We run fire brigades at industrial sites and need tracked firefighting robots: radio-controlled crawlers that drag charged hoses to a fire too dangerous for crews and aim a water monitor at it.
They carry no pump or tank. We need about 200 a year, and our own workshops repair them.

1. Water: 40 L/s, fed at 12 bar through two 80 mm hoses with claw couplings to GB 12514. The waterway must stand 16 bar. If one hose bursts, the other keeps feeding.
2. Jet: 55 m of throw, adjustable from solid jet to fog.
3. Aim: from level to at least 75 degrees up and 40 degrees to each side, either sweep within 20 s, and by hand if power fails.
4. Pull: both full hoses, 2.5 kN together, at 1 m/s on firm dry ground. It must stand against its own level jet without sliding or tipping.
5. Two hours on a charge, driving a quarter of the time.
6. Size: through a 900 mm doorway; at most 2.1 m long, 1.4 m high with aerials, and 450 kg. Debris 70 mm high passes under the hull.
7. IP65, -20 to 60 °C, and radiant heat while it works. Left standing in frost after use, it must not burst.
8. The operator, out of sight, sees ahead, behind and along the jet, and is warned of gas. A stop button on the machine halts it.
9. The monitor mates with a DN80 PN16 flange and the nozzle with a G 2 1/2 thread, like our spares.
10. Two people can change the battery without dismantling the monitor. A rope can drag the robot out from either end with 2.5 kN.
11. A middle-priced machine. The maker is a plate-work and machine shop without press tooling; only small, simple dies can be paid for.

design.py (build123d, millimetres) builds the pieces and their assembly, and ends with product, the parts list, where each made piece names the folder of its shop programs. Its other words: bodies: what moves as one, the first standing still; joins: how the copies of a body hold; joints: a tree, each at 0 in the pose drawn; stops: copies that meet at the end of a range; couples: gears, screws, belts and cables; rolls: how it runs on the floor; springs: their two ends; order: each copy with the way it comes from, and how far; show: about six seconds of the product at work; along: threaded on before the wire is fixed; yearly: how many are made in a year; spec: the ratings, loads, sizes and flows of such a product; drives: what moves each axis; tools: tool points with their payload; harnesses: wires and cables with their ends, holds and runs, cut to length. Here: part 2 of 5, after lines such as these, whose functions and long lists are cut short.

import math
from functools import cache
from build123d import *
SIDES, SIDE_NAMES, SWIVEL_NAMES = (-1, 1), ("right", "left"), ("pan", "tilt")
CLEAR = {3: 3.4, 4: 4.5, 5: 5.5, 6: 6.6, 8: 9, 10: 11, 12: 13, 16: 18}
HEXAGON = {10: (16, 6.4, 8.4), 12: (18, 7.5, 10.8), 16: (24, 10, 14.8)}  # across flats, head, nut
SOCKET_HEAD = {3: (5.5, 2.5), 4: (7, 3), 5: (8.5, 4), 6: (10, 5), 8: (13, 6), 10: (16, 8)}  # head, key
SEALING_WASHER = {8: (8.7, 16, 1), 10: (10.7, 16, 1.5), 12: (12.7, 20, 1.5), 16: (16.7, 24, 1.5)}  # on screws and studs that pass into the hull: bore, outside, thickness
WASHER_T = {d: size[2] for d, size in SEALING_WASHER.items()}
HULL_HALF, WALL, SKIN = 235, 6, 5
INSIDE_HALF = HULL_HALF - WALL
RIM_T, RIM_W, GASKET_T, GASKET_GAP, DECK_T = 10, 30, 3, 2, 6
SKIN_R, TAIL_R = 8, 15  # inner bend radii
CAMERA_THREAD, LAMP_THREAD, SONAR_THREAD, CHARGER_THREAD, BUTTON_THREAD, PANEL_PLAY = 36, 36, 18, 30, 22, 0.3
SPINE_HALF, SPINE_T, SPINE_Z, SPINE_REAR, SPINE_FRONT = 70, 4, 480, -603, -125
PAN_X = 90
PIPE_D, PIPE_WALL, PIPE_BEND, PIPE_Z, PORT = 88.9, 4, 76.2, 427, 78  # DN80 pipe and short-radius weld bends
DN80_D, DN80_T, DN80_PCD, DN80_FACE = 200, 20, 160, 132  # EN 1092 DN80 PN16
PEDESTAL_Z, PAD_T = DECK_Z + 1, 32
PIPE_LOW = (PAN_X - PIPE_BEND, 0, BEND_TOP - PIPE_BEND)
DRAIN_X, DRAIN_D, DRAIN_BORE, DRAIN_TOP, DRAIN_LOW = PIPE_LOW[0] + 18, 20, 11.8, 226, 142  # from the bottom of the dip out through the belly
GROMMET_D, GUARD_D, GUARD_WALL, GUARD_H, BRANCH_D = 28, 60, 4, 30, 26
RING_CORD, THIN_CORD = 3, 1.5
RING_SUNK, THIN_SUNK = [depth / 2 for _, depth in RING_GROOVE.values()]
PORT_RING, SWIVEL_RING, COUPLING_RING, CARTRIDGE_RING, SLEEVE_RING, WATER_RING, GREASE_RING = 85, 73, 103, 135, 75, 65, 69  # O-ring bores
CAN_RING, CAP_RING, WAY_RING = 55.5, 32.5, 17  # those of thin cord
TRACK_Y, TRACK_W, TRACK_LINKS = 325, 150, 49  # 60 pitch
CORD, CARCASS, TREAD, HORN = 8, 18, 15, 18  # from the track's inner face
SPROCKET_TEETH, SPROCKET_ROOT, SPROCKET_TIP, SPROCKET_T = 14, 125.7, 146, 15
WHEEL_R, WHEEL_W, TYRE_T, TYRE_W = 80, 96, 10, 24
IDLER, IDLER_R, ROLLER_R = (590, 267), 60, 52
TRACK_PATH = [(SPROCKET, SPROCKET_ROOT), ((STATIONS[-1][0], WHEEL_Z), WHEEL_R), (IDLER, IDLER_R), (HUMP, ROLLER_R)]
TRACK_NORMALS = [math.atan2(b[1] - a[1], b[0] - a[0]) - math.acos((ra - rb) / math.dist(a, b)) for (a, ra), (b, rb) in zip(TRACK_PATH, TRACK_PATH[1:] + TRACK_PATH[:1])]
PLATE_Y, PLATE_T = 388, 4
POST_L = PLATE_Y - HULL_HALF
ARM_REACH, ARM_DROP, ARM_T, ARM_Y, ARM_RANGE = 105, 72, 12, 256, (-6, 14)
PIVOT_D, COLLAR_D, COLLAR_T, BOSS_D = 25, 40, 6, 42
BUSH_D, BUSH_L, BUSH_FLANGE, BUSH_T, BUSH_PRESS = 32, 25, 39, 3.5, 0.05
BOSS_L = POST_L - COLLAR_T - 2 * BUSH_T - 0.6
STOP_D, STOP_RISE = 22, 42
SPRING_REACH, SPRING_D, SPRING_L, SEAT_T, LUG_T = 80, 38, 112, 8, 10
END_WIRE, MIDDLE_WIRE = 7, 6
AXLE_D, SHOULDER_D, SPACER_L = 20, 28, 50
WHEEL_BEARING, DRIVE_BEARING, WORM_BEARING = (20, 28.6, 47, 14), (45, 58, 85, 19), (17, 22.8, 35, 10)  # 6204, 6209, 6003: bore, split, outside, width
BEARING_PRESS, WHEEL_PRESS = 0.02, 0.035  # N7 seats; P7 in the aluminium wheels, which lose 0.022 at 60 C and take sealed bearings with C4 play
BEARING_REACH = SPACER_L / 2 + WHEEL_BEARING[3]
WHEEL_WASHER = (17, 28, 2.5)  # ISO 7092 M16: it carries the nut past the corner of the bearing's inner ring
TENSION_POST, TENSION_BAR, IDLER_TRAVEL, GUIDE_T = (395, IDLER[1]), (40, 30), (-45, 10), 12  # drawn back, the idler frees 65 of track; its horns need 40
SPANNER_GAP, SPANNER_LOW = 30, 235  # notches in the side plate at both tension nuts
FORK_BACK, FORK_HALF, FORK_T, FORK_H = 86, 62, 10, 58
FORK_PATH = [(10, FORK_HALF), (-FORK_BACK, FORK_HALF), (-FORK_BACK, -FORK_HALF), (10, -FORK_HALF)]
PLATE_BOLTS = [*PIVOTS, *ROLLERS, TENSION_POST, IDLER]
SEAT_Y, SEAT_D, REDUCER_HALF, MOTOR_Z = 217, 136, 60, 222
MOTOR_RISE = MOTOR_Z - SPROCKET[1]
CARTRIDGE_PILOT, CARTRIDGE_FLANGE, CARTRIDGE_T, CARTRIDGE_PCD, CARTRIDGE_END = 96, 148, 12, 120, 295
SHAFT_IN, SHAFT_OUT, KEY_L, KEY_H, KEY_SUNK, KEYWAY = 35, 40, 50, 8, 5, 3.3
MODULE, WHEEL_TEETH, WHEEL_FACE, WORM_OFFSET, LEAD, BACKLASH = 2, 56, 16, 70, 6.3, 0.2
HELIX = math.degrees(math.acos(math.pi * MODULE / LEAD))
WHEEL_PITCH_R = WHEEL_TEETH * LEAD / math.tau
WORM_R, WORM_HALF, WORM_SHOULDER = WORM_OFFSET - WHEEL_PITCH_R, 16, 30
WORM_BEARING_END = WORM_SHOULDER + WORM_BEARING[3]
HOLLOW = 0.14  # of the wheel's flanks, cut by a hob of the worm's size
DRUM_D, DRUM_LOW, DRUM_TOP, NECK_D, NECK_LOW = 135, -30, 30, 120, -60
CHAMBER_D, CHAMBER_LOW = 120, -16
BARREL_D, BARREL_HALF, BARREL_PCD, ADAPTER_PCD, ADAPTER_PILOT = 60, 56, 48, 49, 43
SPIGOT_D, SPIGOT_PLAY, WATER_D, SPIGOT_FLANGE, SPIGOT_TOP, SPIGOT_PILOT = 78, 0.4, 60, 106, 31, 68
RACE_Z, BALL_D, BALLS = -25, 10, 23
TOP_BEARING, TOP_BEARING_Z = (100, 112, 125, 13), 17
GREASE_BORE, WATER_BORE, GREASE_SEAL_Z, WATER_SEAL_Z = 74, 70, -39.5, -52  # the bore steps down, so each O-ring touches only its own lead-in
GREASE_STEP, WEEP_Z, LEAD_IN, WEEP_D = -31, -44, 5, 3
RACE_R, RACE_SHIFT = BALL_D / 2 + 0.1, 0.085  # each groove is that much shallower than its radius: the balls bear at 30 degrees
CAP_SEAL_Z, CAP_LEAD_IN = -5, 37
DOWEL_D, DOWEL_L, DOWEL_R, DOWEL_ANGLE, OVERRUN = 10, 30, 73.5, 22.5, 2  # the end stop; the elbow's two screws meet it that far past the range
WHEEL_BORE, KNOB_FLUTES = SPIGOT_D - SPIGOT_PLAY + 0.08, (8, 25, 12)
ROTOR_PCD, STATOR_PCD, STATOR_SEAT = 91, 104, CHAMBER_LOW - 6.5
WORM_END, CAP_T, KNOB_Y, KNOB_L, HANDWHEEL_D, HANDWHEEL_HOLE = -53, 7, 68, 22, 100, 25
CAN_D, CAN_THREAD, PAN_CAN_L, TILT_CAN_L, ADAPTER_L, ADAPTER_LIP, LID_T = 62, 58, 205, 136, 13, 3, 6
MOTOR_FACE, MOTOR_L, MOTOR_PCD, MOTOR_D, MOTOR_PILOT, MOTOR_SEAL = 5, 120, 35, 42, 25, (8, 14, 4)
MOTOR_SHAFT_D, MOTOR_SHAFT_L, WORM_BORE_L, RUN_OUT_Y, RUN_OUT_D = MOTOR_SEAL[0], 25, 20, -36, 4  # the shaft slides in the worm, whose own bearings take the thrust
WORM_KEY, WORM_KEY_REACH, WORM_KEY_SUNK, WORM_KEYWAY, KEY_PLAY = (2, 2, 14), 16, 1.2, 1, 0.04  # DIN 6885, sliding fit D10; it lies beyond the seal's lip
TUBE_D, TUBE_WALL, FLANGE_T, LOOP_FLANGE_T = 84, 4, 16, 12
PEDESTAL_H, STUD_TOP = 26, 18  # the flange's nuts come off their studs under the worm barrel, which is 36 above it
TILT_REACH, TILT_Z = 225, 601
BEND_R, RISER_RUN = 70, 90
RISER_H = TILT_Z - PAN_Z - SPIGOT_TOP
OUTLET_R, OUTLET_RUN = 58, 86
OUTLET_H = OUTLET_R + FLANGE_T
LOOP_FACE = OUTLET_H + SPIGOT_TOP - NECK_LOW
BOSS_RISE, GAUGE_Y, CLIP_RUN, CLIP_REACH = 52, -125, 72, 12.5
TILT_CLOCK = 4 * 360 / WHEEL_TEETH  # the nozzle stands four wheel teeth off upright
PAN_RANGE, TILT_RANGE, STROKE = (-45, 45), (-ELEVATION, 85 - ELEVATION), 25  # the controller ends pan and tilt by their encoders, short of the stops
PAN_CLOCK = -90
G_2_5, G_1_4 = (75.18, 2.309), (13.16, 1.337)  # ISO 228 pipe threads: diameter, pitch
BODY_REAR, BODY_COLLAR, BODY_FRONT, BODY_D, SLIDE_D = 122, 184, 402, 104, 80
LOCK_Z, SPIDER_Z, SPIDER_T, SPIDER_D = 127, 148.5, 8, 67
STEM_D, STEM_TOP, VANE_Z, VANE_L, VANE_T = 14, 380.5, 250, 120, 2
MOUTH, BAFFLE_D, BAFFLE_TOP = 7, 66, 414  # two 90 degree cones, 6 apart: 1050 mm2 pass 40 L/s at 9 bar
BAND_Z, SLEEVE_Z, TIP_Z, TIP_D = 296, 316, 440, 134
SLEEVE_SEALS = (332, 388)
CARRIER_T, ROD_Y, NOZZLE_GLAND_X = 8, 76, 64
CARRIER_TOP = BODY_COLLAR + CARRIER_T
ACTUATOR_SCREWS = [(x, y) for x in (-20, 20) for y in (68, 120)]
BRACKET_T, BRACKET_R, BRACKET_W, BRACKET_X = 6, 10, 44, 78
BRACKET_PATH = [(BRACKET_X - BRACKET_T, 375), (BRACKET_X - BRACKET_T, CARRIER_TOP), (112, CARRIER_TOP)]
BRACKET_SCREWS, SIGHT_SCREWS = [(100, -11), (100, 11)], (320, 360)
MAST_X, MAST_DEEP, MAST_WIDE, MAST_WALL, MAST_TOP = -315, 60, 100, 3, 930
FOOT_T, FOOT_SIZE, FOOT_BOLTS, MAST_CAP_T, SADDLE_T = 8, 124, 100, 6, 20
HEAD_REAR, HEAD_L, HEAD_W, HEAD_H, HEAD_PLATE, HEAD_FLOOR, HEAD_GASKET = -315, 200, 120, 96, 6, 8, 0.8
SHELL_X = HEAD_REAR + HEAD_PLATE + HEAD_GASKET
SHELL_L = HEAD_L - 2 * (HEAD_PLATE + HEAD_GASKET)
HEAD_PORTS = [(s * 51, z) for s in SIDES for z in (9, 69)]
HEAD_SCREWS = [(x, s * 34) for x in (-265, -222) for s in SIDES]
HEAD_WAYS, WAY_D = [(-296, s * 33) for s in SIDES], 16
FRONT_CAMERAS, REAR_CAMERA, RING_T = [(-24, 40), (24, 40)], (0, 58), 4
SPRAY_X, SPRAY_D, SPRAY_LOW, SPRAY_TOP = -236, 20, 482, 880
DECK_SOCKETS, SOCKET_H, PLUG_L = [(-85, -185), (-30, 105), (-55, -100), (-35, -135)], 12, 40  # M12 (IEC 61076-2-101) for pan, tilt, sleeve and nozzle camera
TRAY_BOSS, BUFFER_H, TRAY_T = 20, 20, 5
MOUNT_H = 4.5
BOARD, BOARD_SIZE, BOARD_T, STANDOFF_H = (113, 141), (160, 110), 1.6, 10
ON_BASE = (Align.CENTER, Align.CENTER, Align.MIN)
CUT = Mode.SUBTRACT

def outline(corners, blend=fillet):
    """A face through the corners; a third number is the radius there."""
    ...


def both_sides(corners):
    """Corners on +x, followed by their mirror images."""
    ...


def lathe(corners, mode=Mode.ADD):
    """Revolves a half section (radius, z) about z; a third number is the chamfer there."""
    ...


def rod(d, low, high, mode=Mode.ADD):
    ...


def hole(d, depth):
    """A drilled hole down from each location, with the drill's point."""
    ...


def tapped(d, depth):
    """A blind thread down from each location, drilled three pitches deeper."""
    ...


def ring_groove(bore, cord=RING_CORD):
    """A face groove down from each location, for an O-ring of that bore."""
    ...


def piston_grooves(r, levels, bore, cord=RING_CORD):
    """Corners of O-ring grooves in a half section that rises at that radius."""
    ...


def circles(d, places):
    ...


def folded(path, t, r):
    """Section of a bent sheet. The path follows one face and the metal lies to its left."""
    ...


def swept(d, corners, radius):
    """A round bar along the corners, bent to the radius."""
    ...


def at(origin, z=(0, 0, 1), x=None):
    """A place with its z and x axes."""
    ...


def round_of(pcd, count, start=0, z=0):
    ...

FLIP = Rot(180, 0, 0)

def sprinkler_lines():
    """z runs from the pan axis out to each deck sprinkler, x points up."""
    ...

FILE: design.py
BOSS_NIPPLE = at((BOSS_D / 2, 0, BOSS_L - 40), (1, 0, 0))


def make_arm_boss(stock=0):
    """It is bored through to H7 for its bushes after welding. Grease goes in between them and drives water and grit out at both ends.."""
    bore, lead_in = BUSH_D / 2 - stock, 0.5 + stock
    with BuildPart() as boss:
        lathe([(bore, 0, lead_in), (BOSS_D / 2, 0, 0.5), (BOSS_D / 2, BOSS_L, 0.5), (bore, BOSS_L, lead_in)])
        with Locations(BOSS_NIPPLE):
            rod(6, -8, 0, CUT)
    return boss.part


def make_wheel_axle():
    root, low, high, journal = ARM_Y + ARM_T / 2, TRACK_Y - BEARING_REACH, TRACK_Y + BEARING_REACH - 1, AXLE_D / 2 - 0.005
    end = high + WHEEL_WASHER[2] + 23
    with BuildPart() as axle:
        lathe([(0, root - ARM_T), (AXLE_D / 2, root - ARM_T, 2), (AXLE_D / 2, root), (SHOULDER_D / 2, root), (SHOULDER_D / 2, low, 0.5), (journal, low), (journal, high - 1, 0.5),
               (6.5, high - 1), (6.5, high + 3), (8, high + 3), (8, end, 1.5), (0, end)])
    return axle.part


def make_spring_seat():
    with BuildPart() as seat:
        lathe([(4, 0), (SPRING_D / 2, 0, 0.5), (SPRING_D / 2, SEAT_T, 0.5), (11.5, SEAT_T), (11.5, SEAT_T + 12, 2), (4, SEAT_T + 12)])
    return seat.part


def coil(wire):
    with BuildPart() as spring:
        rod(SPRING_D, 0, SPRING_L)
        rod(SPRING_D - 2 * wire, 0, SPRING_L, CUT)
    return spring.part


def make_end_spring():
    return coil(END_WIRE)


def make_middle_spring():
    return coil(MIDDLE_WIRE)


def make_spring_lug():
    with BuildPart() as lug:
        with BuildSketch():
            add(outline(both_sides([(30, HULL_HALF - ARM_Y), (20, 20, 12)])))
            Circle(CLEAR[8] / 2, mode=CUT)
        extrude(amount=LUG_T)
    return lug.part


def make_stop_pin():
    with BuildPart() as pin:
        rod(STOP_D, 0, ARM_Y + ARM_T / 2 + 2 - INSIDE_HALF)
    return pin.part


def spool(rim, waist, bore, dish):
    """Half section of a twin wheel: the track's horns pass between its rims; two 6204 seats."""
    seat, face = (WHEEL_BEARING[2] - WHEEL_PRESS) / 2, WHEEL_W / 2
    half = [(waist, face - TYRE_W), (rim, face - TYRE_W), (rim, face, 1), (dish, face), (seat + 5, BEARING_REACH + 1), (seat, BEARING_REACH + 1, 0.5), (seat, SPACER_L / 2), (bore, SPACER_L / 2)]
    return half + [(r, -z, *edge) for r, z, *edge in reversed(half)]


def make_road_wheel():
    with BuildPart() as wheel:
        lathe(spool(WHEEL_R - TYRE_T, 42, 20, 60))
    return wheel.part


def make_tyre():
    with BuildPart() as tyre:
        revolve(Plane.XZ * outline([(WHEEL_R - TYRE_T, -TYRE_W / 2), (WHEEL_R, -TYRE_W / 2, 3), (WHEEL_R, TYRE_W / 2, 3), (WHEEL_R - TYRE_T, TYRE_W / 2)]), Axis.Z)
    return tyre.part


def make_idler():
    with BuildPart() as idler:
        lathe(spool(IDLER_R, 38, 20, 50))
    return idler.part


def make_return_roller():
    with BuildPart() as roller:
        lathe(spool(ROLLER_R, ROLLER_R - HORN - 2, 17, 42))
    return roller.part


def spacer(length):
    with BuildPart() as sleeve:
        lathe([(AXLE_D / 2 + 0.1, 0, 0.5), (SHOULDER_D / 2, 0, 0.5), (SHOULDER_D / 2, length, 0.5), (AXLE_D / 2 + 0.1, length, 0.5)])
    return sleeve.part


def make_bearing_spacer():
    return spacer(SPACER_L)


def make_outer_spacer():
    return spacer(PLATE_Y - TRACK_Y - BEARING_REACH)


def make_idler_guide():
    with BuildPart() as guide:
        with BuildSketch():
            with Locations((-28, 0)):
                RectangleRounded(88, 58, 6)
            SlotCenterPoint((0, 0), (IDLER_TRAVEL[0], 0), SHOULDER_D + 0.3, mode=CUT)
        extrude(amount=GUIDE_T)
    return guide.part


def make_idler_fork():
    with BuildPart() as fork:
        extrude(folded(FORK_PATH, FORK_T, TAIL_R), FORK_H / 2, both=True)
        with BuildSketch(Plane.XZ):
            SlotCenterPoint((10, 0), (0.2, 0), SHOULDER_D + 0.4)
        extrude(amount=FORK_HALF, both=True, mode=CUT)
        with Locations(at((-FORK_BACK, 0, 0), (1, 0, 0))):
            rod(17, 0, FORK_T, CUT)
    return fork.part


def make_tension_post():
    with BuildPart() as post:
        Box(*TENSION_BAR, POST_L, align=ON_BASE)
        with Locations(FLIP, Pos(0, 0, POST_L)):
            tapped(10, 22)
        with Locations(at((0, 0, TRACK_Y - HULL_HALF), (1, 0, 0))):
            Cylinder(CLEAR[16] / 2, TENSION_BAR[0], mode=CUT)
    return post.part


def make_side_plate():
    front, rear = [TENSION_POST[0] - s * (TENSION_BAR[0] / 2 - 1) for s in SIDES]
    notches = [(front + SPANNER_GAP, 294, 8), (front + SPANNER_GAP, SPANNER_LOW, 10), (front, SPANNER_LOW, 10), (front, 294, 8),
               (rear, 294, 8), (rear, SPANNER_LOW, 10), (rear - SPANNER_GAP, SPANNER_LOW, 10), (rear - SPANNER_GAP, 299, 20)]
    corners = [(-372, 158, 20), (440, 158, 60), (622, 240, 25), (622, 294, 25), *notches, (315, 330, 20), (-60, 348, 20), (-200, 354, 20), (-235, 305, 20), (-372, 285, 30)]
    with BuildPart() as plate:
        with BuildSketch():
            add(outline(corners))
            circles(11.5, PLATE_BOLTS[:-1])
            with Locations((IDLER[0] + sum(IDLER_TRAVEL) / 2, IDLER[1])):
                SlotCenterToCenter(IDLER_TRAVEL[1] - IDLER_TRAVEL[0], CLEAR[10], mode=CUT)
            with Locations((20, 285)), GridLocations(130, 0, 3, 1):
                SlotOverall(64, 18, rotation=90, mode=CUT)  # mud slots
        extrude(amount=PLATE_T)
    return plate.part


# ---------------------------------------------------------------- Swivel

WORM_LINE = at((-WORM_OFFSET, 0, 0), (0, 1, 0), (-1, 0, 0))  # z toward the knob, x away from the wheel
KNOB_END, MOTOR_END = WORM_LINE * Pos(0, 0, BARREL_HALF), WORM_LINE * FLIP * Pos(0, 0, BARREL_HALF)
BALL_PORT = at((0, 0, RACE_Z), (0, 1, 0))
WEEP_HOLE = Rot(0, 0, 210) * at((NECK_D / 2, 0, WEEP_Z), (1, 0, 0))  # between the seals: a leak shows outside, and the second seal keeps it from the bearings
DOWEL = Rot(0, 0, DOWEL_ANGLE) * Pos(DOWEL_R, 0, DRUM_TOP)
GREASE_PORT = at((-WORM_OFFSET - BARREL_D / 2, 0, 0), (-1, 0, 0))
WORM_KEY_SEAT = at((MOTOR_SHAFT_D / 2 - WORM_KEY_SUNK, 0, -WORM_KEY_REACH), (1, 0, 0), (0, 0, 1))  # on the gear motor's shaft


def ball_race(shift):
    with Locations((0, 0, RACE_Z)):
        Torus(SPIGOT_D / 2 + shift, RACE_R, mode=CUT)


def housing_outside(stock=0):
    with BuildPart() as outside:
        revolve(Plane.XZ * outline([(0, NECK_LOW - stock), (NECK_D / 2, NECK_LOW - stock), (NECK_D / 2, DRUM_LOW - 3, 2), (DRUM_D / 2, DRUM_LOW, 3), (DRUM_D / 2, DRUM_TOP + stock), (0, DRUM_TOP + stock)]), Axis.Z)
        with Locations(WORM_LINE):
            rod(BARREL_D, -BARREL_HALF - stock, BARREL_HALF + stock)
        with Locations(DOWEL):
            rod(2 * DOWEL_D, -DRUM_TOP - 2, stock)
    return outside.part


def make_swivel_housing():
    seat = TOP_BEARING[2] / 2 + 0.015  # G7: the top bearing slides to where the ball race puts the spigot, and a removable retaining compound keeps it there
    with BuildPart() as housing:
        add(housing_outside())
        lathe([(0, DRUM_TOP), (seat + 0.5, DRUM_TOP), (seat, DRUM_TOP - 0.5), (seat, TOP_BEARING_Z - 0.5), (CHAMBER_D / 2, TOP_BEARING_Z - 0.5), (CHAMBER_D / 2, CHAMBER_LOW), (SPIGOT_D / 2, CHAMBER_LOW, 1),
               (SPIGOT_D / 2, GREASE_STEP), (GREASE_BORE / 2, GREASE_STEP - LEAD_IN), (GREASE_BORE / 2, WEEP_Z), (WATER_BORE / 2, WEEP_Z - LEAD_IN), (WATER_BORE / 2, NECK_LOW), (0, NECK_LOW)], CUT)
        ball_race(-RACE_SHIFT)
        with Locations(WORM_LINE):
            rod(WORM_BEARING[2] - BEARING_PRESS, -WORM_BEARING_END, BARREL_HALF, CUT)
            rod(30, -BARREL_HALF, 0, CUT)
        with Locations(KNOB_END * FLIP):
            Cone(CAP_LEAD_IN / 2, CAP_LEAD_IN / 2 - 2, 2, align=ON_BASE, mode=CUT)
        with Locations(MOTOR_END):
            rod(ADAPTER_PILOT, -2.5, 0, CUT)
            with Locations(*round_of(ADAPTER_PCD, 4, 45)):
                tapped(3, 8)
        with Locations(KNOB_END), Locations(*round_of(BARREL_PCD, 4, 45)):
            tapped(4, 10)
        with Locations(*round_of(STATOR_PCD, 6)):
            rod(CLEAR[6], NECK_LOW, CHAMBER_LOW, CUT)
            rod(11, STATOR_SEAT, CHAMBER_LOW, CUT)
        with Locations(Pos(0, 0, NECK_LOW) * FLIP):
            ring_groove(PORT_RING)
        with Locations(BALL_PORT):
            rod(12, 30, DRUM_D / 2, CUT)
        with Locations(GREASE_PORT):
            rod(6, -BARREL_D / 2, 0, CUT)
        with Locations(WEEP_HOLE):
            rod(WEEP_D, (WATER_D - NECK_D) / 2, 0, CUT)
        with Locations(DOWEL):
            hole(DOWEL_D - BEARING_PRESS, DOWEL_L / 2 + 1)
    return housing.part


def make_spigot():
    r, grease, water = [(d - SPIGOT_PLAY) / 2 for d in (SPIGOT_D, GREASE_BORE, WATER_BORE)]
    seat, bore, end = TOP_BEARING[0] / 2 + 0.008, WATER_D / 2, NECK_LOW + 4
    with BuildPart() as spigot:
        lathe([(bore, end, 1), (water, end, 1), *piston_grooves(water, [WATER_SEAL_Z], WATER_RING), (water, WEEP_Z - 2), (grease, WEEP_Z + 1), *piston_grooves(grease, [GREASE_SEAL_Z], GREASE_RING),
               (grease, GREASE_STEP - 2), (r, GREASE_STEP), (r, WHEEL_FACE / 2), (SPIGOT_FLANGE / 2, WHEEL_FACE / 2, 1), (SPIGOT_FLANGE / 2, TOP_BEARING_Z), (seat, TOP_BEARING_Z),
               (seat, SPIGOT_TOP, 0.5), (SPIGOT_PILOT / 2 - 0.05, SPIGOT_TOP), (SPIGOT_PILOT / 2 - 0.05, SPIGOT_TOP + 2.5, 0.5), (bore, SPIGOT_TOP + 2.5)])
        ball_race(RACE_SHIFT)
        with Locations(*round_of(ROTOR_PCD, 6, 30)):
            rod(CLEAR[6], 0, SPIGOT_TOP, CUT)
    return spigot.part


def make_worm_wheel():
    """The flanks are hollowed to the worm, which bears on lines 6.5 long: 390 MPa at the rated torque. Tips and roots are straight"""
    angle = math.atan(math.tan(math.radians(20)) / math.cos(math.radians(HELIX)))
    bore, face, tip, bearing = WHEEL_BORE / 2, WHEEL_FACE / 2, WHEEL_PITCH_R + MODULE, math.sqrt(2 * WORM_R * HOLLOW / math.tan(angle))

    def flank(height, z, side):
        r, half_gap = WHEEL_PITCH_R + height * MODULE, (LEAD / 2 + BACKLASH) / 2 - HOLLOW * min(1, (z / bearing) ** 2)
        roll = math.acos(WHEEL_PITCH_R * math.cos(angle) / r)
        turn = (z * math.tan(math.radians(HELIX)) + side * half_gap) / WHEEL_PITCH_R + side * (math.tan(roll) - roll - math.tan(angle) + angle)
        return r * math.cos(turn), r * math.sin(turn)

    with BuildPart() as gap:
        for levels in ((-face, -bearing), (-bearing, 0, bearing), (bearing, face)):
            for z in levels:
                flanks = [[flank(height, z, side) for height in (-1.25, 0, 1.2)] for side in SIDES]
                with BuildSketch(Plane.XY.offset(z)):
                    with BuildLine():
                        for k in (0, -1):
                            ThreePointArc(*flanks[k])
                            Line(flanks[0][k], flanks[1][k])
                    make_face()
            loft()
    with BuildPart() as wheel:
        lathe([(bore, -face), (tip, -face), (tip, face), (bore, face, 1)])
        with PolarLocations(0, WHEEL_TEETH, 180 / WHEEL_TEETH):
            add(gap.part, mode=CUT)
        with Locations(*round_of(ROTOR_PCD, 6, 30)):
            Cylinder(CLEAR[6] / 2, WHEEL_FACE, mode=CUT)
    return wheel.part


def worm_blank():
    tip, journal, end = WORM_R + MODULE, WORM_BEARING[0] / 2 + 0.004, KNOB_Y + KNOB_L - 2
    with BuildPart() as blank:
        lathe([(0, WORM_END), (8, WORM_END, 0.5), (8, -42), (journal, -41), (journal, -WORM_SHOULDER), (11, -WORM_SHOULDER), (11, -WORM_HALF), (tip, -WORM_HALF, 2), (tip, WORM_HALF, 2),
               (11, WORM_HALF), (11, WORM_SHOULDER), (journal, WORM_SHOULDER), (journal, 41, 0.5), (6, 41), (6, end, 1), (0, end)])
        with Locations(Pos(0, 0, WORM_END) * FLIP):
            hole(MOTOR_SHAFT_D, WORM_BORE_L)
    return blank.part


def make_worm():
    """Single start, right hand, 4 degrees of lead: it holds the jet's recoil without a brake.."""
    tip, root = WORM_R + MODULE, WORM_R - 1.25 * MODULE
    gap = [(r, s * (LEAD / 4 + (r - WORM_R) * math.tan(math.radians(20)))) for s in SIDES for r in (root, tip + 0.5)[::s]]
    turn = Solid.sweep((Plane.XZ * outline(gap)).face(), Wire([Edge.make_helix(LEAD, LEAD, WORM_R)]), is_frenet=True)
    with BuildPart() as worm:
        add(worm_blank())
        for k in range(-4, 3):
            add(Pos(0, 0, (k + 0.5) * LEAD) * turn, mode=CUT)
        with Locations((0, 0, WORM_END)):
            Box(MOTOR_SHAFT_D / 2 + WORM_KEYWAY, WORM_KEY[0] + KEY_PLAY, RUN_OUT_Y - WORM_END, align=(Align.MIN, Align.CENTER, Align.MIN), mode=CUT)
        with Locations(at((0, 0, RUN_OUT_Y), (1, 0, 0))):
            rod(RUN_OUT_D, 0, WORM_R, CUT)  # the keyway runs out in this cross hole
        with Locations((5, 0, KNOB_Y)):
            Box(2, 12, KNOB_L, align=(Align.MIN, Align.CENTER, Align.MIN), mode=CUT)  # flat for the knob's set screw
    return worm.part


def make_worm_cap():
    pilot, low = WORM_BEARING[2] / 2 - 0.04, WORM_BEARING_END + 0.2 - BARREL_HALF
    with BuildPart() as cap:
        lathe([(14.5, low), (pilot, low, 0.5), *piston_grooves(pilot, [CAP_SEAL_Z], CAP_RING, THIN_CORD), (pilot, 0), (BARREL_D / 2, 0), (BARREL_D / 2, CAP_T, 1.5),
               (11, CAP_T, 0.5), (11, 0), (7, 0), (7, low + 3), (14.5, low + 3)])
        with Locations(*round_of(BARREL_PCD, 4, 45)):
            rod(CLEAR[4], 0, CAP_T, CUT)
    return cap.part


def make_hand_knob():
    flutes, reach, flute_d = KNOB_FLUTES
    with BuildPart() as knob:
        lathe([(6.02, 0, 0.5), (12, 0, 0.5), (12, 10), (22, 10, 2), (22, KNOB_L, 2), (6.02, KNOB_L, 0.5)])
        with PolarLocations(reach, flutes):
            rod(flute_d, 0, KNOB_L, CUT)
        with Locations(at((0, 0, 5), (1, 0, 0))):
            rod(4, 0, 12, CUT)
    return knob.part


def make_handwheel():
    """Raises the nozzle by hand."""
    with BuildPart() as wheel:
        lathe([(6.02, 0, 0.5), (12, 0, 0.5), (12, 14), (HANDWHEEL_D / 2, 14, 3), (HANDWHEEL_D / 2, 26, 3), (6.02, 26, 0.5)])
        with Locations(*round_of(0.56 * HANDWHEEL_D, 5, 36)):
            rod(HANDWHEEL_HOLE, 0, 26, CUT)
        with Locations(at((0, 0, 5), (1, 0, 0))):
            rod(4, 0, 12, CUT)
    return wheel.part


CAN_NECK = [(CAN_D / 2, 0), (27.9, 0), (27.9, 3), (CAN_THREAD / 2, 3), (CAN_THREAD / 2, ADAPTER_L - ADAPTER_LIP, 0.5)]  # O-ring seat and M58 x 1.5


def make_motor_adapter():
    with BuildPart() as adapter:
        lathe([(MOTOR_SEAL[1] / 2, -2), (ADAPTER_PILOT / 2 - 0.04, -2, 0.5), (ADAPTER_PILOT / 2 - 0.04, 0), (CAN_D / 2, 0, 0.5), *[(r, z + ADAPTER_LIP, *edge) for r, z, *edge in CAN_NECK],
               (MOTOR_D / 2 + 0.3, ADAPTER_L, 0.3), (MOTOR_D / 2 + 0.3, MOTOR_FACE), (MOTOR_PILOT / 2 + 0.05, MOTOR_FACE, 0.3), (MOTOR_PILOT / 2 + 0.05, 2), (MOTOR_SEAL[1] / 2, 2, 0.3)])
        with Locations(*round_of(ADAPTER_PCD, 4, 45)):
            rod(CLEAR[3], 0, ADAPTER_L, CUT)
        with Locations(*round_of(MOTOR_PCD, 4)):
            rod(CLEAR[3], -2, MOTOR_FACE, CUT)
            rod(6, -2, 1.2, CUT)
        with Locations(FLIP):
            ring_groove(CAN_RING, THIN_CORD)
    return adapter.part


def motor_can(length):
    r = CAN_THREAD / 2
    mouth = [(r - 1, 14), (r + 0.2, 14), (r + 0.2, 11), (r, 11), (r, 3), (r + 0.1, 2.9), (r + 0.1, 0, 0.4), (CAN_D / 2, 0, 0.4)]  # relief, thread, and a plain land for the O-ring
    with BuildPart() as can:
        lathe(mouth + [(r, length - z, *edge) for r, z, *edge in reversed(mouth)])
    return can.part


def make_pan_motor_can():
    return motor_can(PAN_CAN_L)


def make_tilt_motor_can():
    return motor_can(TILT_CAN_L)


def make_can_lid():
    with BuildPart() as lid:
        lathe([(6, -LID_T), (CAN_D / 2, -LID_T, 3), *CAN_NECK, (24, ADAPTER_L - ADAPTER_LIP), (24, 0), (6, 0)])
        with Locations(*[place * FLIP for place in round_of(40, 2, z=-LID_T)]):
            hole(4, 3)  # for a pin spanner
    return lid.part


# ---------------------------------------------------------------- Monitor

def make_pedestal():
    """DN80 PN16 flange under the pan swivel, with the ports of the two deck sprinklers."""
    pilot = WATER_BORE / 2 - 0.05
    with BuildPart() as pedestal:
        lathe([(PORT / 2, 0), (DN80_D / 2, 0, 1), (DN80_D / 2, DN80_T, 1.5), (NECK_D / 2, DN80_T), (NECK_D / 2, PEDESTAL_H), (pilot, PEDESTAL_H), (pilot, PEDESTAL_H + 3, 0.5),
               (WATER_D / 2, PEDESTAL_H + 3), (WATER_D / 2, PEDESTAL_H), (PORT / 2, 14)])
        with Locations(*round_of(DN80_PCD, 8)):
            rod(CLEAR[16], 0, DN80_T, CUT)
        with Locations(*round_of(STATOR_PCD, 6, z=PEDESTAL_H)):
            tapped(6, 14)
        with Locations(*[Pos(-PAN_X, 0, -PEDESTAL_Z) * line for line in sprinkler_lines()]):
            rod(6, 30, DN80_D / 2, CUT)
            with Locations((0, 0, DN80_D / 2)):
                hole(9, 13)
                rod(10, -10, 0, CUT)  # M10 x 1
    return pedestal.part


def flange(d, thick, stock):
    """A cast flange behind each location, blended into the tube."""
    section = [(0, stock), (d / 2, stock), (d / 2, -thick, 3), (TUBE_D / 2 + 3, -thick), (TUBE_D / 2 - 2, -thick - 5), (0, -thick - 5)]
    add(Solid.revolve((Plane.XZ * outline(section)).face(), 360, Axis.Z))


def throat(thick, past):
    """The waterway through a flange, behind each location."""
    section = [(0, past), (WATER_D / 2, past), (WATER_D / 2, -4), (TUBE_D / 2 - TUBE_WALL - 0.5, 1 - thick), (0, 1 - thick)]
    add(Solid.revolve((Plane.XZ * outline(section)).face(), 360, Axis.Z))


def spigot_face():
    """Register, O-ring groove and six threads, behind each location."""
    rod(SPIGOT_PILOT, -3, 0, CUT)
    ring_groove(SWIVEL_RING)
    with Locations(*round_of(ROTOR_PCD, 6, 30)):
        hole(5, 13)
        rod(6, -11, 0, CUT)


def stop_screws(low, high):
    """Two places on the rim of an elbow's flange, z outward, for a rotor that turns between these angles."""
    reach = OVERRUN + math.degrees(math.asin((DOWEL_D + SOCKET_HEAD[8][0]) / 2 / DOWEL_R))
    return [Rot(0, 0, DOWEL_ANGLE - angle) * at((DRUM_D / 2, 0, 7), (1, 0, 0)) for angle in (low - reach, high + reach)]


PAN_STOPS, TILT_STOPS = stop_screws(*[PAN_CLOCK + angle for angle in PAN_RANGE]), stop_screws(*[TILT_CLOCK - angle for angle in TILT_RANGE[::-1]])


def riser_outside(stock=0):
    with BuildPart() as outside:
        add(swept(TUBE_D, [(0, 0, 8), (0, 0, RISER_H), (RISER_RUN, 0, RISER_H)], BEND_R))
        with Locations(FLIP):
            flange(DRUM_D, FLANGE_T, stock)
        with Locations((CLIP_RUN, 0, RISER_H)):
            rod(20, 30, BOSS_RISE)
    return outside.part


def riser_core(past=2):
    with BuildPart() as core:
        add(swept(TUBE_D - 2 * TUBE_WALL, [(0, 0, FLANGE_T - 1), (0, 0, RISER_H), (RISER_RUN + past, 0, RISER_H)], BEND_R))
        with Locations(FLIP):
            throat(FLANGE_T, past)
    return core.part


def make_riser_elbow():
    with BuildPart() as riser:
        add(riser_outside())
        add(riser_core(), mode=CUT)
        with Locations(FLIP):
            spigot_face()
        with Locations((CLIP_RUN, 0, RISER_H + BOSS_RISE)):
            tapped(5, 8)
        with Locations(*PAN_STOPS):
            tapped(8, 12)
    return riser.part


LOOP_END = at((TILT_REACH, -LOOP_FACE, 0), (0, 1, 0), (0, 0, 1))


def loop_way(past, short):
    far = -LOOP_FACE - LOOP_FLANGE_T - BEND_R
    return [(0, past - RISER_RUN, 0), (0, far, 0), (TILT_REACH, far, 0), (TILT_REACH, -LOOP_FACE - short, 0)]


def loop_outside(stock=0):
    with BuildPart() as outside:
        add(swept(TUBE_D, loop_way(0, 6), BEND_R))
        with Locations(LOOP_END):
            flange(NECK_D, LOOP_FLANGE_T, stock)
            rod(WATER_BORE - 0.1 + 2 * stock, 0, 3 + stock)
        with Locations((0, GAUGE_Y)):
            rod(26, 30, BOSS_RISE)
    return outside.part


def loop_core(past=5):
    with BuildPart() as core:
        add(swept(TUBE_D - 2 * TUBE_WALL, loop_way(past, LOOP_FLANGE_T - 1), BEND_R))
        with Locations(LOOP_END):
            throat(LOOP_FLANGE_T, past)
    return core.part


def make_return_bend():
    with BuildPart() as loop:
        add(loop_outside())
        add(loop_core(), mode=CUT)
        with Locations(LOOP_END), Locations(*round_of(STATOR_PCD, 6)):
            rod(6, -LOOP_FLANGE_T, 0, CUT)
        with Locations((0, GAUGE_Y)):
            rod(G_1_4[0], 20, BOSS_RISE, CUT)  # G1/4 for the gauge
    return loop.part


OUTLET_END = at((OUTLET_RUN, 0, OUTLET_H), (1, 0, 0))


def outlet_outside(stock=0):
    with BuildPart() as outside:
        add(swept(TUBE_D, [(0, 0, 8), (0, 0, OUTLET_H), (OUTLET_RUN - 8, 0, OUTLET_H)], OUTLET_R))
        with Locations(FLIP):
            flange(DRUM_D, FLANGE_T, stock)
        with Locations(OUTLET_END):
            flange(BODY_D + 2, FLANGE_T, stock)
    return outside.part


def outlet_core(past=2):
    with BuildPart() as core:
        add(swept(TUBE_D - 2 * TUBE_WALL, [(0, 0, FLANGE_T - 1), (0, 0, OUTLET_H), (OUTLET_RUN - FLANGE_T + 1, 0, OUTLET_H)], OUTLET_R))
        with Locations(FLIP, OUTLET_END):
            throat(FLANGE_T, past)
    return core.part


def make_outlet_elbow():
    with BuildPart() as outlet:
        add(outlet_outside())
        add(outlet_core(), mode=CUT)
        with Locations(FLIP, OUTLET_END):
            spigot_face()
        with Locations(*TILT_STOPS):
            tapped(8, 12)
    return outlet.part


# ---------------------------------------------------------------- Nozzle

def make_nozzle_adapter():
    """Ends in the male G2 1/2 that nozzles screw on."""
    pilot, thread, end = SPIGOT_PILOT / 2 - 0.05, G_2_5[0] / 2, SPIDER_Z - 2.5
    with BuildPart() as adapter:
        lathe([(WATER_D / 2, OUTLET_RUN - 2.5), (pilot, OUTLET_RUN - 2.5, 0.5), (pilot, OUTLET_RUN), (BODY_D / 2, OUTLET_RUN, 0.5), (BODY_D / 2, OUTLET_RUN + 11, 1), (40, OUTLET_RUN + 11),
               (40, BODY_REAR), (35.5, BODY_REAR), (35.5, LOCK_Z + 5), (thread, LOCK_Z + 5), (thread, end, 1.5), (WATER_D / 2, end)])
        with Locations(*round_of(ROTOR_PCD, 6, 30)):
            rod(CLEAR[6], OUTLET_RUN, OUTLET_RUN + 11, CUT)
    return adapter.part


BODY_LOCK = at((0, 0, LOCK_Z), (0, -1, 0))  # the adapter is bolted on in that of its six places which brings the camera on top; a set screw locks the body


def make_nozzle_body():
    thread, slide, seat = G_2_5[0] / 2, SLIDE_D / 2 - 0.1, SPIDER_Z + SPIDER_T
    grooves = piston_grooves(slide, SLEEVE_SEALS, SLEEVE_RING)
    with BuildPart() as body:
        lathe([(thread, BODY_REAR), (BODY_D / 2, BODY_REAR, 1), (BODY_D / 2, BODY_COLLAR, 1), (slide, BODY_COLLAR), *grooves, (slide, BODY_FRONT, 1.5), (WATER_D / 2 + MOUTH, BODY_FRONT),
               (WATER_D / 2, BODY_FRONT - MOUTH), (WATER_D / 2, seat), (SPIDER_D / 2, seat), (SPIDER_D / 2, SPIDER_Z), (38, SPIDER_Z), (38, SPIDER_Z - 6), (thread, SPIDER_Z - 6)])
        with Locations(*round_of(ROTOR_PCD, 4, 45)):
            rod(CLEAR[6], BODY_REAR, BODY_COLLAR, CUT)
        with Locations(BODY_LOCK):
            rod(6, 0, BODY_D / 2, CUT)
    return body.part


def make_nozzle_gasket():
    """Seals the adapter against the body's shoulder, and holds the spider in its seat.."""
    with BuildPart() as gasket:
        rod(75, 0, 3)
        rod(WATER_D + 1, 0, 3, CUT)
    return gasket.part


def make_spider():
    with BuildPart() as spider:
        with BuildSketch() as face:
            Circle(SPIDER_D / 2 - 0.2)
            Circle(WATER_D / 2 - 1, mode=CUT)
            Circle(11)
            with PolarLocations(20, 3):
                Rectangle(22, 8)
            fillet(face.vertices().filter_by(lambda v: math.hypot(v.X, v.Y) < WATER_D / 2 + 1), 2)
            Circle(5.15, mode=CUT)
        extrude(amount=SPIDER_T)
    return spider.part


def make_stem():
    low = SPIDER_Z + SPIDER_T
    with BuildPart() as stem:
        lathe([(0, SPIDER_Z - 4), (5, SPIDER_Z - 4, 3), (5, low), (STEM_D / 2, low), (STEM_D / 2, STEM_TOP, 0.5), (0, STEM_TOP)])
        with Locations((0, 0, STEM_TOP)):
            tapped(8, 18)
    return stem.part


def make_vane():
    with BuildPart() as vane:
        extrude(outline([(STEM_D / 2, 0), (WATER_D / 2 - 0.4, 15, 3), (WATER_D / 2 - 0.4, VANE_L, 3), (STEM_D / 2, VANE_L)]), VANE_T, dir=(0, 0, 1))
    return vane.part


def make_baffle():
    lip = STEM_TOP + (BAFFLE_D - STEM_D) / 2
    with BuildPart() as baffle:
        lathe([(4.2, STEM_TOP), (STEM_D / 2, STEM_TOP), (BAFFLE_D / 2, lip), (BAFFLE_D / 2, BAFFLE_TOP, 3), (4.2, BAFFLE_TOP)])
    return baffle.part


def make_sleeve():
    """Forward it gathers the water to a solid jet; drawn back, its 90 degree mouth spreads it to fog."""
    with BuildPart() as sleeve:
        lathe([(SLIDE_D / 2, SLEEVE_Z, 1.5), (BODY_D / 2, SLEEVE_Z), (BODY_D / 2 + 2, SLEEVE_Z + 20), (TIP_D / 2 - 5, TIP_Z - 34), (TIP_D / 2, TIP_Z - 28), (TIP_D / 2, TIP_Z, 4),
               (SLIDE_D / 2 + 14, TIP_Z), (SLIDE_D / 2, TIP_Z - 14)])
        with Locations(*[place * FLIP for place in round_of(ROTOR_PCD, 4, 45, SLEEVE_Z)]):
            tapped(4, 12)
    return sleeve.part


def make_sleeve_band():
    with BuildPart() as band:
        with BuildSketch():
            Circle(BODY_D / 2)
            add(outline(both_sides([(30, 40), (10, ROD_Y + 11, 9)])))
            Circle(SLIDE_D / 2 + 0.5, mode=CUT)
            circles(CLEAR[4], round_of(ROTOR_PCD, 4, 45))
            circles(CLEAR[6], [(0, ROD_Y)])
        extrude(amount=SLEEVE_Z - BAND_Z)
    return band.part


def make_carrier():
    with BuildPart() as carrier:
        with BuildSketch():
            Circle(BODY_D / 2 + 2)
            add(outline([(32, 0), (32, 136, 14), (-32, 136, 14), (-32, 0)]))
            add(outline([(0, -30), (114, -22, 6), (114, 22, 6), (0, 30)]))
            Circle(SLIDE_D / 2 + 0.5, mode=CUT)
            circles(6, round_of(ROTOR_PCD, 4, 45))
            circles(CLEAR[5], ACTUATOR_SCREWS)
            circles(5, BRACKET_SCREWS)
            circles(16, [(NOZZLE_GLAND_X, 0)])
        extrude(amount=CARRIER_T)
    return carrier.part

def make_camera_bracket():
    """y runs along the jet."""
    with BuildPart() as bracket:
        extrude(folded(BRACKET_PATH, BRACKET_T, BRACKET_R), BRACKET_W / 2, both=True)
        with Locations(*[at((x, CARRIER_TOP, y), (0, 1, 0)) for x, y in BRACKET_SCREWS], *[at((BRACKET_X, z, 0), (-1, 0, 0)) for z in SIGHT_SCREWS]):
            rod(CLEAR[5], 0, BRACKET_T, CUT)
        with BuildSketch(Plane((BRACKET_X, 234, 0), (0, 1, 0), (-1, 0, 0))):
            SlotOverall(32, 14)  # for the camera's cable
        extrude(amount=BRACKET_T, mode=CUT)
    return bracket.part


# ---------------------------------------------------------------- Mast

def make_mast():
    with BuildPart() as mast:
        with BuildSketch():
            RectangleRounded(MAST_DEEP, MAST_WIDE, 2 * MAST_WALL)
            RectangleRounded(MAST_DEEP - 2 * MAST_WALL, MAST_WIDE - 2 * MAST_WALL, MAST_WALL, mode=CUT)
        extrude(amount=MAST_TOP - SPINE_Z - FOOT_T)
    return mast.part


def make_mast_foot():
    with BuildPart() as foot:
        with BuildSketch():
            RectangleRounded(FOOT_SIZE, FOOT_SIZE, 10)
            RectangleRounded(44, 92, 8, mode=CUT)
            with GridLocations(FOOT_BOLTS, FOOT_BOLTS, 2, 2):
                Circle(CLEAR[8] / 2, mode=CUT)
        extrude(amount=FOOT_T)
        with Locations(FLIP):
            ring_groove(COUPLING_RING)
    return foot.part


def make_mast_cap():
    rear, half = MAST_X - MAST_DEEP / 2 - 2, MAST_WIDE / 2 + 2
    with BuildPart() as cap:
        with BuildSketch():
            add(outline([(rear, -half, 8), (-208, -half, 16), (-208, half, 16), (rear, half, 8)]))
            circles(WAY_D, HEAD_WAYS)
            circles(CLEAR[6], HEAD_SCREWS)
            circles(11, [(SPRAY_X, 0)])
        extrude(amount=MAST_CAP_T)
    return cap.part


def make_mast_gusset():
    with BuildPart() as gusset:
        with BuildSketch():
            add(outline([(0, 0), (0, -150), (6, -150), (75, -12), (75, 0)]))
            add(outline([(10, -10, 4), (10, -112, 4), (61, -10, 4)]), mode=CUT)  # the spray passes through it
        extrude(amount=SKIN)
    return gusset.part


def make_head_saddle():
    with BuildPart() as saddle:
        with BuildSketch():
            with Locations((-262, 0)):
                RectangleRounded(100, 96, 12)
            circles(WAY_D, HEAD_WAYS)
            circles(CLEAR[6], HEAD_SCREWS)
        extrude(amount=SADDLE_T)
        with Locations(*HEAD_WAYS), Locations(FLIP, Pos(0, 0, SADDLE_T)):
            rod(WAY_RING + 2 * THIN_CORD, -2 * THIN_SUNK, 0, CUT)  # O-ring seats
    return saddle.part


def head_outline():
    half = HEAD_W / 2
    return outline(both_sides([(half, 0, 6), (half, HEAD_H - 22, 6), (half - 22, HEAD_H, 6)]))


def head_section():
    with BuildSketch() as section:
        add(head_outline())
        add(outline(both_sides([(45, HEAD_FLOOR, 2), (45, 15, 3), (55, 15, 2), (55, 63, 2), (45, 63, 3), (45, 82, 2), (36, HEAD_H - 5, 2)])), mode=CUT)
    return section.sketch


def make_head_shell():
    """An aluminium extrusion with four screw ports; z runs along the vehicle."""
    with BuildPart() as shell:
        with BuildSketch():
            add(head_section())
            circles(4.2, HEAD_PORTS)
        extrude(amount=SHELL_L)
        with Locations(*HEAD_PORTS):
            rod(5, 0, 12, CUT)
            rod(5, SHELL_L - 12, SHELL_L, CUT)
        for d, places in ((6, HEAD_SCREWS), (WAY_D, HEAD_WAYS)):
            with Locations(*[at((y, 0, x - SHELL_X), (0, 1, 0)) for x, y in places]):
                rod(d, 0, HEAD_FLOOR, CUT)
    return shell.part


def make_head_gasket():
    with BuildPart() as gasket:
        with BuildSketch():
            add(head_section())
            circles(CLEAR[5], HEAD_PORTS)
        extrude(amount=1)
    return gasket.part


def head_plate(cameras):
    with BuildPart() as plate:
        with BuildSketch():
            add(head_outline())
            circles(CLEAR[5], HEAD_PORTS)
            circles(CAMERA_THREAD + PANEL_PLAY, cameras)
        extrude(amount=HEAD_PLATE)
    return plate.part


def make_head_front():
    return head_plate(FRONT_CAMERAS)


def make_head_back():
    return head_plate([REAR_CAMERA])


def make_camera_ring():
    with BuildPart() as ring:
        lathe([(CAMERA_THREAD / 2 + 0.2, 0), (34, 0, 0.5), (34, 14, 3), (23.5, 14, 1), (23.5, RING_T), (CAMERA_THREAD / 2 + 0.2, RING_T)])
    return ring.part


# ---------------------------------------------------------------- Standard parts

def hexagon(flats, low, high, mode=Mode.ADD):
    with BuildSketch(Plane.XY.offset(low)) as face:
        RegularPolygon(flats / 2, 6, major_radius=False)
    extrude(face.sketch, high - low, mode=mode)


def hexagon_head(flats, high):
    hexagon(flats, 0, high)
    lathe([(0, 0), (flats / 2, 0), (0.6 * flats, 0.08 * flats), (0.6 * flats, high - 0.08 * flats), (flats / 2, high), (0, high)], Mode.INTERSECT)


@cache
def make_cap_screw(d, length):
    head, key = SOCKET_HEAD[d]
    with BuildPart() as screw:
        lathe([(0, -length), (d / 2, -length, min(0.12 * d, 0.6)), (d / 2, 0), (head / 2, 0), (head / 2, d, 0.09 * d), (0, d)])
        hexagon(key, 0.45 * d, d, CUT)
    return screw.part


def make_button_screw(d, length):
    head, key = {5: (9.5, 3), 8: (14, 5)}[d]
    with BuildPart() as screw:
        revolve(Plane.XZ * outline([(0, -length), (d / 2, -length), (d / 2, 0), (head / 2, 0), (head / 2, 0.25 * d, 0.3 * d), (0.37 * d, 0.55 * d), (0, 0.55 * d)]), Axis.Z)
        hexagon(key, 0.2 * d, d, CUT)
    return screw.part


def make_deck_screw():
    with BuildPart() as screw:
        add(make_button_screw(8, 20))
        rod(SEALING_WASHER[8][1], -WASHER_T[8], 0)
    return screw.part


@cache
def make_bolt(d, length):
    with BuildPart() as bolt:
        hexagon_head(*HEXAGON[d][:2])
        lathe([(0, -length), (d / 2, -length, 0.6), (d / 2, 0), (0, 0)])
    return bolt.part


def make_set_screw(d, length):
    with BuildPart() as screw:
        lathe([(0, -length), (d / 2, -length, min(0.12 * d, 0.6)), (d / 2, 0), (0, 0)])
        hexagon(d / 2, -0.39 * length, 0, CUT)
    return screw.part


@cache
def make_nut(d, insert=False):
    flats, _, high = HEXAGON[d]
    with BuildPart() as nut:
        hexagon_head(flats, high)
        if insert:
            lathe([(0, high), (0.47 * flats, high), (0.4 * flats, high + 0.3 * d), (0, high + 0.3 * d)])
        rod(d, 0, 2 * high, CUT)
    return nut.part


@cache
def make_panel_nut(d):
    with BuildPart() as nut:
        rod(d + 8, 0, 5)
        with PolarLocations(d / 2 + 4, 6):
            Box(3, 4, 10, mode=CUT)
        rod(d, 0, 5, CUT)
    return nut.part


def make_ring(bore, outside, wide):
    """A washer or a bearing's ring."""
    with BuildPart() as ring:
        rod(outside, 0, wide)
        rod(bore, 0, wide, CUT)
    return ring.part


def make_inner_ring(bore, split, outside, wide):
    return make_ring(bore, split, wide)


def make_outer_ring(bore, split, outside, wide):
    return make_ring(split + 0.1, outside, wide)


@cache
def make_o_ring(bore, cord=RING_CORD):
    with BuildPart() as ring:
        Torus((bore + cord) / 2, cord / 2)
    return ring.part


def make_shaft_seal(shaft, outside, wide):
    r, big, lip = shaft / 2, outside / 2, min(2, (outside - shaft) / 5)
    with BuildPart() as seal:
        lathe([(big, 0), (big, wide), (r, wide), (r + 0.4 * lip, wide / 2), (r, 0.75 * lip), (r + lip, lip / 2), (r + lip, wide - lip), (big - 0.75 * lip, wide - lip), (big - 0.75 * lip, 0)])
    return seal.part


def make_bush():
    r = (BUSH_D + BUSH_PRESS) / 2
    with BuildPart() as bush:
        lathe([(PIVOT_D / 2, -BUSH_T, 0.6), (BUSH_FLANGE / 2, -BUSH_T), (BUSH_FLANGE / 2, 0), (r, 0), (r, BUSH_L - BUSH_T, 0.6), (PIVOT_D / 2, BUSH_L - BUSH_T, 0.6)])
    return bush.part


def make_key(width, height=KEY_H, length=KEY_L):
    with BuildPart() as key:
        with BuildSketch():
            SlotOverall(length, width)
        extrude(amount=height)
    return key.part


def make_circlip():
    with BuildPart() as clip:
        with BuildSketch():
            with Locations((0, 0.8)):
                Circle(25.2)
            with Locations((0, -24)):
                Rectangle(16, 8)
                Rectangle(5.6, 10, mode=CUT)
            circles(42.5, [(0, 0)])
            circles(2.5, [(-5.3, -24.5), (5.3, -24.5)])
        extrude(amount=1.75)
    return clip.part


def make_ball():
    with BuildPart() as ball:
        Sphere(BALL_D / 2)
    return ball.part


def make_eye_bolt():
    with BuildPart() as bolt:
        lathe([(0, -20.5), (6, -20.5, 1), (6, 0), (15, 0), (15, 6), (9, 10), (0, 10)])
        with Locations(at((0, 0, 27.5), (0, 1, 0))):
            Torus(21, 6)
    return bolt.part


def make_grease_nipple():
    with BuildPart() as nipple:
        lathe([(0, -5.5), (3, -5.5), (3, 3), (2.3, 5.5), (3.25, 7.5), (2, 10.5), (0, 10.5)])
        hexagon(7, 0, 3)
    return nipple.part


def make_gland(d):
    flats, high, cable = {12: (14, 19, 6.2), 16: (18, 21, 8.4)}[d]
    with BuildPart() as gland:
        lathe([(0, -6), (d / 2, -6), (d / 2, high, 2), (0, high)])
        hexagon(flats, 0, 4.6)
        hexagon(flats, 8, high - 4)
        rod(cable, -6, high, CUT)
    return gland.part


def make_deck_socket():
    with BuildPart() as socket:
        lathe([(0, -DECK_T), (8, -DECK_T), (8, SOCKET_H, 0.5), (0, SOCKET_H)])
        hexagon(18, 0, 4.6)
        rod(12, SOCKET_H - 9, SOCKET_H, CUT)
    return socket.part


def make_deck_plug():
    with BuildPart() as plug:
        lathe([(0, -8), (6, -8, 0.5), (6, 0), (9, 0, 0.5), (9, 11, 0.5), (8, 11), (8, 30), (6.5, PLUG_L, 1), (0, PLUG_L)])
    return plug.part


def make_p_clip():
    with BuildPart() as clip:
        with Locations((9.25, 0)):
            Box(18.5, 12, 1.8, align=ON_BASE)
        with Locations(at((0, 0, 6.3), (0, 1, 0))):
            Cylinder(6.3, 12)
            Cylinder(4.2, 12, mode=CUT)
        with Locations((CLIP_REACH, 0)):
            rod(5.3, 0, 2, CUT)
    return clip.part


def make_tie_mount():
    with BuildPart() as mount:
        with BuildSketch():
            RectangleRounded(19, 19, 2)
        extrude(amount=1.5)
        Box(10, 6, MOUNT_H, align=ON_BASE)
        with Locations((0, 0, 1.5)):
            Box(6, 6, 1.8, align=ON_BASE, mode=CUT)
    return mount.part


def make_deck_sprinkler():
    with BuildPart() as sprinkler:
        lathe([(3, -8), (5, -8), (5, 0), (6, 0), (6, 14, 2), (1, 14), (1, 10), (3, 8)])
        hexagon(14, 0, 7)
    return sprinkler.part


def make_drain_valve():
    """Pressure shuts it, as drawn."""
    with BuildPart() as valve:
        lathe([(4, -10), (G_1_4[0] / 2, -10, 0.6), (G_1_4[0] / 2, 0), (8, 0), (8, 18, 1), (3, 18), (3, 10), (0, 10), (0, 0), (4, 0)])
        hexagon(19, 0, 8)
    return valve.part


def make_grommet():
    bore, seat = DRAIN_D / 2 - 0.7, GROMMET_D / 2
    with BuildPart() as grommet:
        lathe([(bore, -6), (seat - 2, -6), (seat + 1.5, 0), (seat, 0), (seat, SKIN), (seat + 3, SKIN), (seat + 3, SKIN + 3, 2), (bore, SKIN + 3, 2)])
    return grommet.part


def make_pin(d, length, edge):
    """A dowel or a stud."""
    with BuildPart() as pin:
        lathe([(0, 0), (d / 2, 0, edge), (d / 2, length, edge), (0, length)])
    return pin.part


def make_vent():
    with BuildPart() as vent:
        hexagon_head(17, 6)
        rod(12, -6, 0)
    return vent.part


def make_weld_bend(angle):
    """Starts along z and turns toward x."""
    with BuildPart() as bend:
        with BuildSketch():
            Circle(PIPE_D / 2)
            Circle(PIPE_D / 2 - PIPE_WALL, mode=CUT)
        revolve(axis=Axis((PIPE_BEND, 0, 0), (0, 1, 0)), revolution_arc=angle)
    return bend.part


def make_drained_bend():
    with BuildPart() as bend:
        add(make_weld_bend(90))
        with Locations(at((0, 0, DRAIN_X - PIPE_LOW[0]), (-1, 0, 0))):
            rod(DRAIN_D + 0.2, 0, PIPE_D, CUT)
    return bend.part


def make_buffer():
    with BuildPart() as buffer:
        rod(20, 0, BUFFER_H)
        rod(6, -18, 0)
        rod(6, BUFFER_H - 6, BUFFER_H, CUT)
    return buffer.part


def make_standoff():
    with BuildPart() as standoff:
        hexagon(5.5, 0, STANDOFF_H)
        rod(3, -6, 0)
        rod(3, STANDOFF_H - 6, STANDOFF_H, CUT)
    return standoff.part


# ---------------------------------------------------------------- Bought units

def track_loop(offset):
    """The track's way round its wheels, that far outside its inner face."""
    def on(wheel, angle):
        (x, y), r = wheel
        return x + (r + offset) * math.cos(angle), y + (r + offset) * math.sin(angle)

    edges = []
    for k, wheel in enumerate(TRACK_PATH):
        start = TRACK_NORMALS[k - 1]
        end = start + (TRACK_NORMALS[k] - start) % math.tau
        edges.append(Edge.make_three_point_arc(on(wheel, start), on(wheel, (start + end) / 2), on(wheel, end)))
        edges.append(Edge.make_line(on(wheel, end), on(TRACK_PATH[(k + 1) % len(TRACK_PATH)], end)))
    return Wire(edges)


def make_track():
    cords = track_loop(CORD)

    def links(phase):
        """x along the track and y inward, once a pitch."""
        shares = [(k + phase) / TRACK_LINKS for k in range(TRACK_LINKS)]
        return [at(cords.position_at(share), x=tuple(cords.tangent_at(share))) for share in shares]

    def block(corners, low, high):
        add(Solid.extrude((Pos(0, 0, low) * outline(both_sides(corners))).face(), (0, 0, high - low)))

    cleat = [(12, CORD - CARCASS + 3), (6, CORD - CARCASS - TREAD)]
    horn = [(12, CORD - 2), (4, CORD + HORN)]
    with BuildPart() as track:
        extrude(Face(track_loop(CARCASS), [track_loop(0)]), TRACK_W / 2, both=True)
        with Locations(*links(0)):
            Box(35, 40, SPROCKET_T + 3, mode=CUT)  # sprocket holes between the steel cores
        with Locations(*links(0.5)):
            block(horn, 11, 22)
            block(horn, -22, -11)
            block(cleat, -42, 42)
        with Locations(*links(0)):  # staggered shoulder cleats
            block(cleat, -73, -30)
            block(cleat, 30, 73)
    return track.part


MOTOR_LINE = at((0, MOTOR_RISE, 0), (1, 0, 0))  # the drive motor's axis in the reducer's frame; x is up


def make_reducer_case():
    with BuildPart() as case:
        with BuildSketch():
            Circle(SEAT_D / 2)
            add(outline([(-10, -8), (85, -8), (85, MOTOR_RISE + 58, 6), (-10, MOTOR_RISE + 58, 30)]))
        extrude(amount=REDUCER_HALF, both=True)
        rod(DRIVE_BEARING[2] - 0.1, -REDUCER_HALF - 3, REDUCER_HALF + 3)
        rod(124, -28, 28, CUT)
        rod(55.1, -REDUCER_HALF, REDUCER_HALF, CUT)
        with Locations(Location(), FLIP), Locations((0, 0, REDUCER_HALF)):
            rod(66, -4.5, 3, CUT)
            with Locations(*round_of(CARTRIDGE_PCD, 6)):
                rod(10, -20, 0, CUT)
        with Locations(MOTOR_LINE):
            rod(26, 2, 85, CUT)
    return case.part
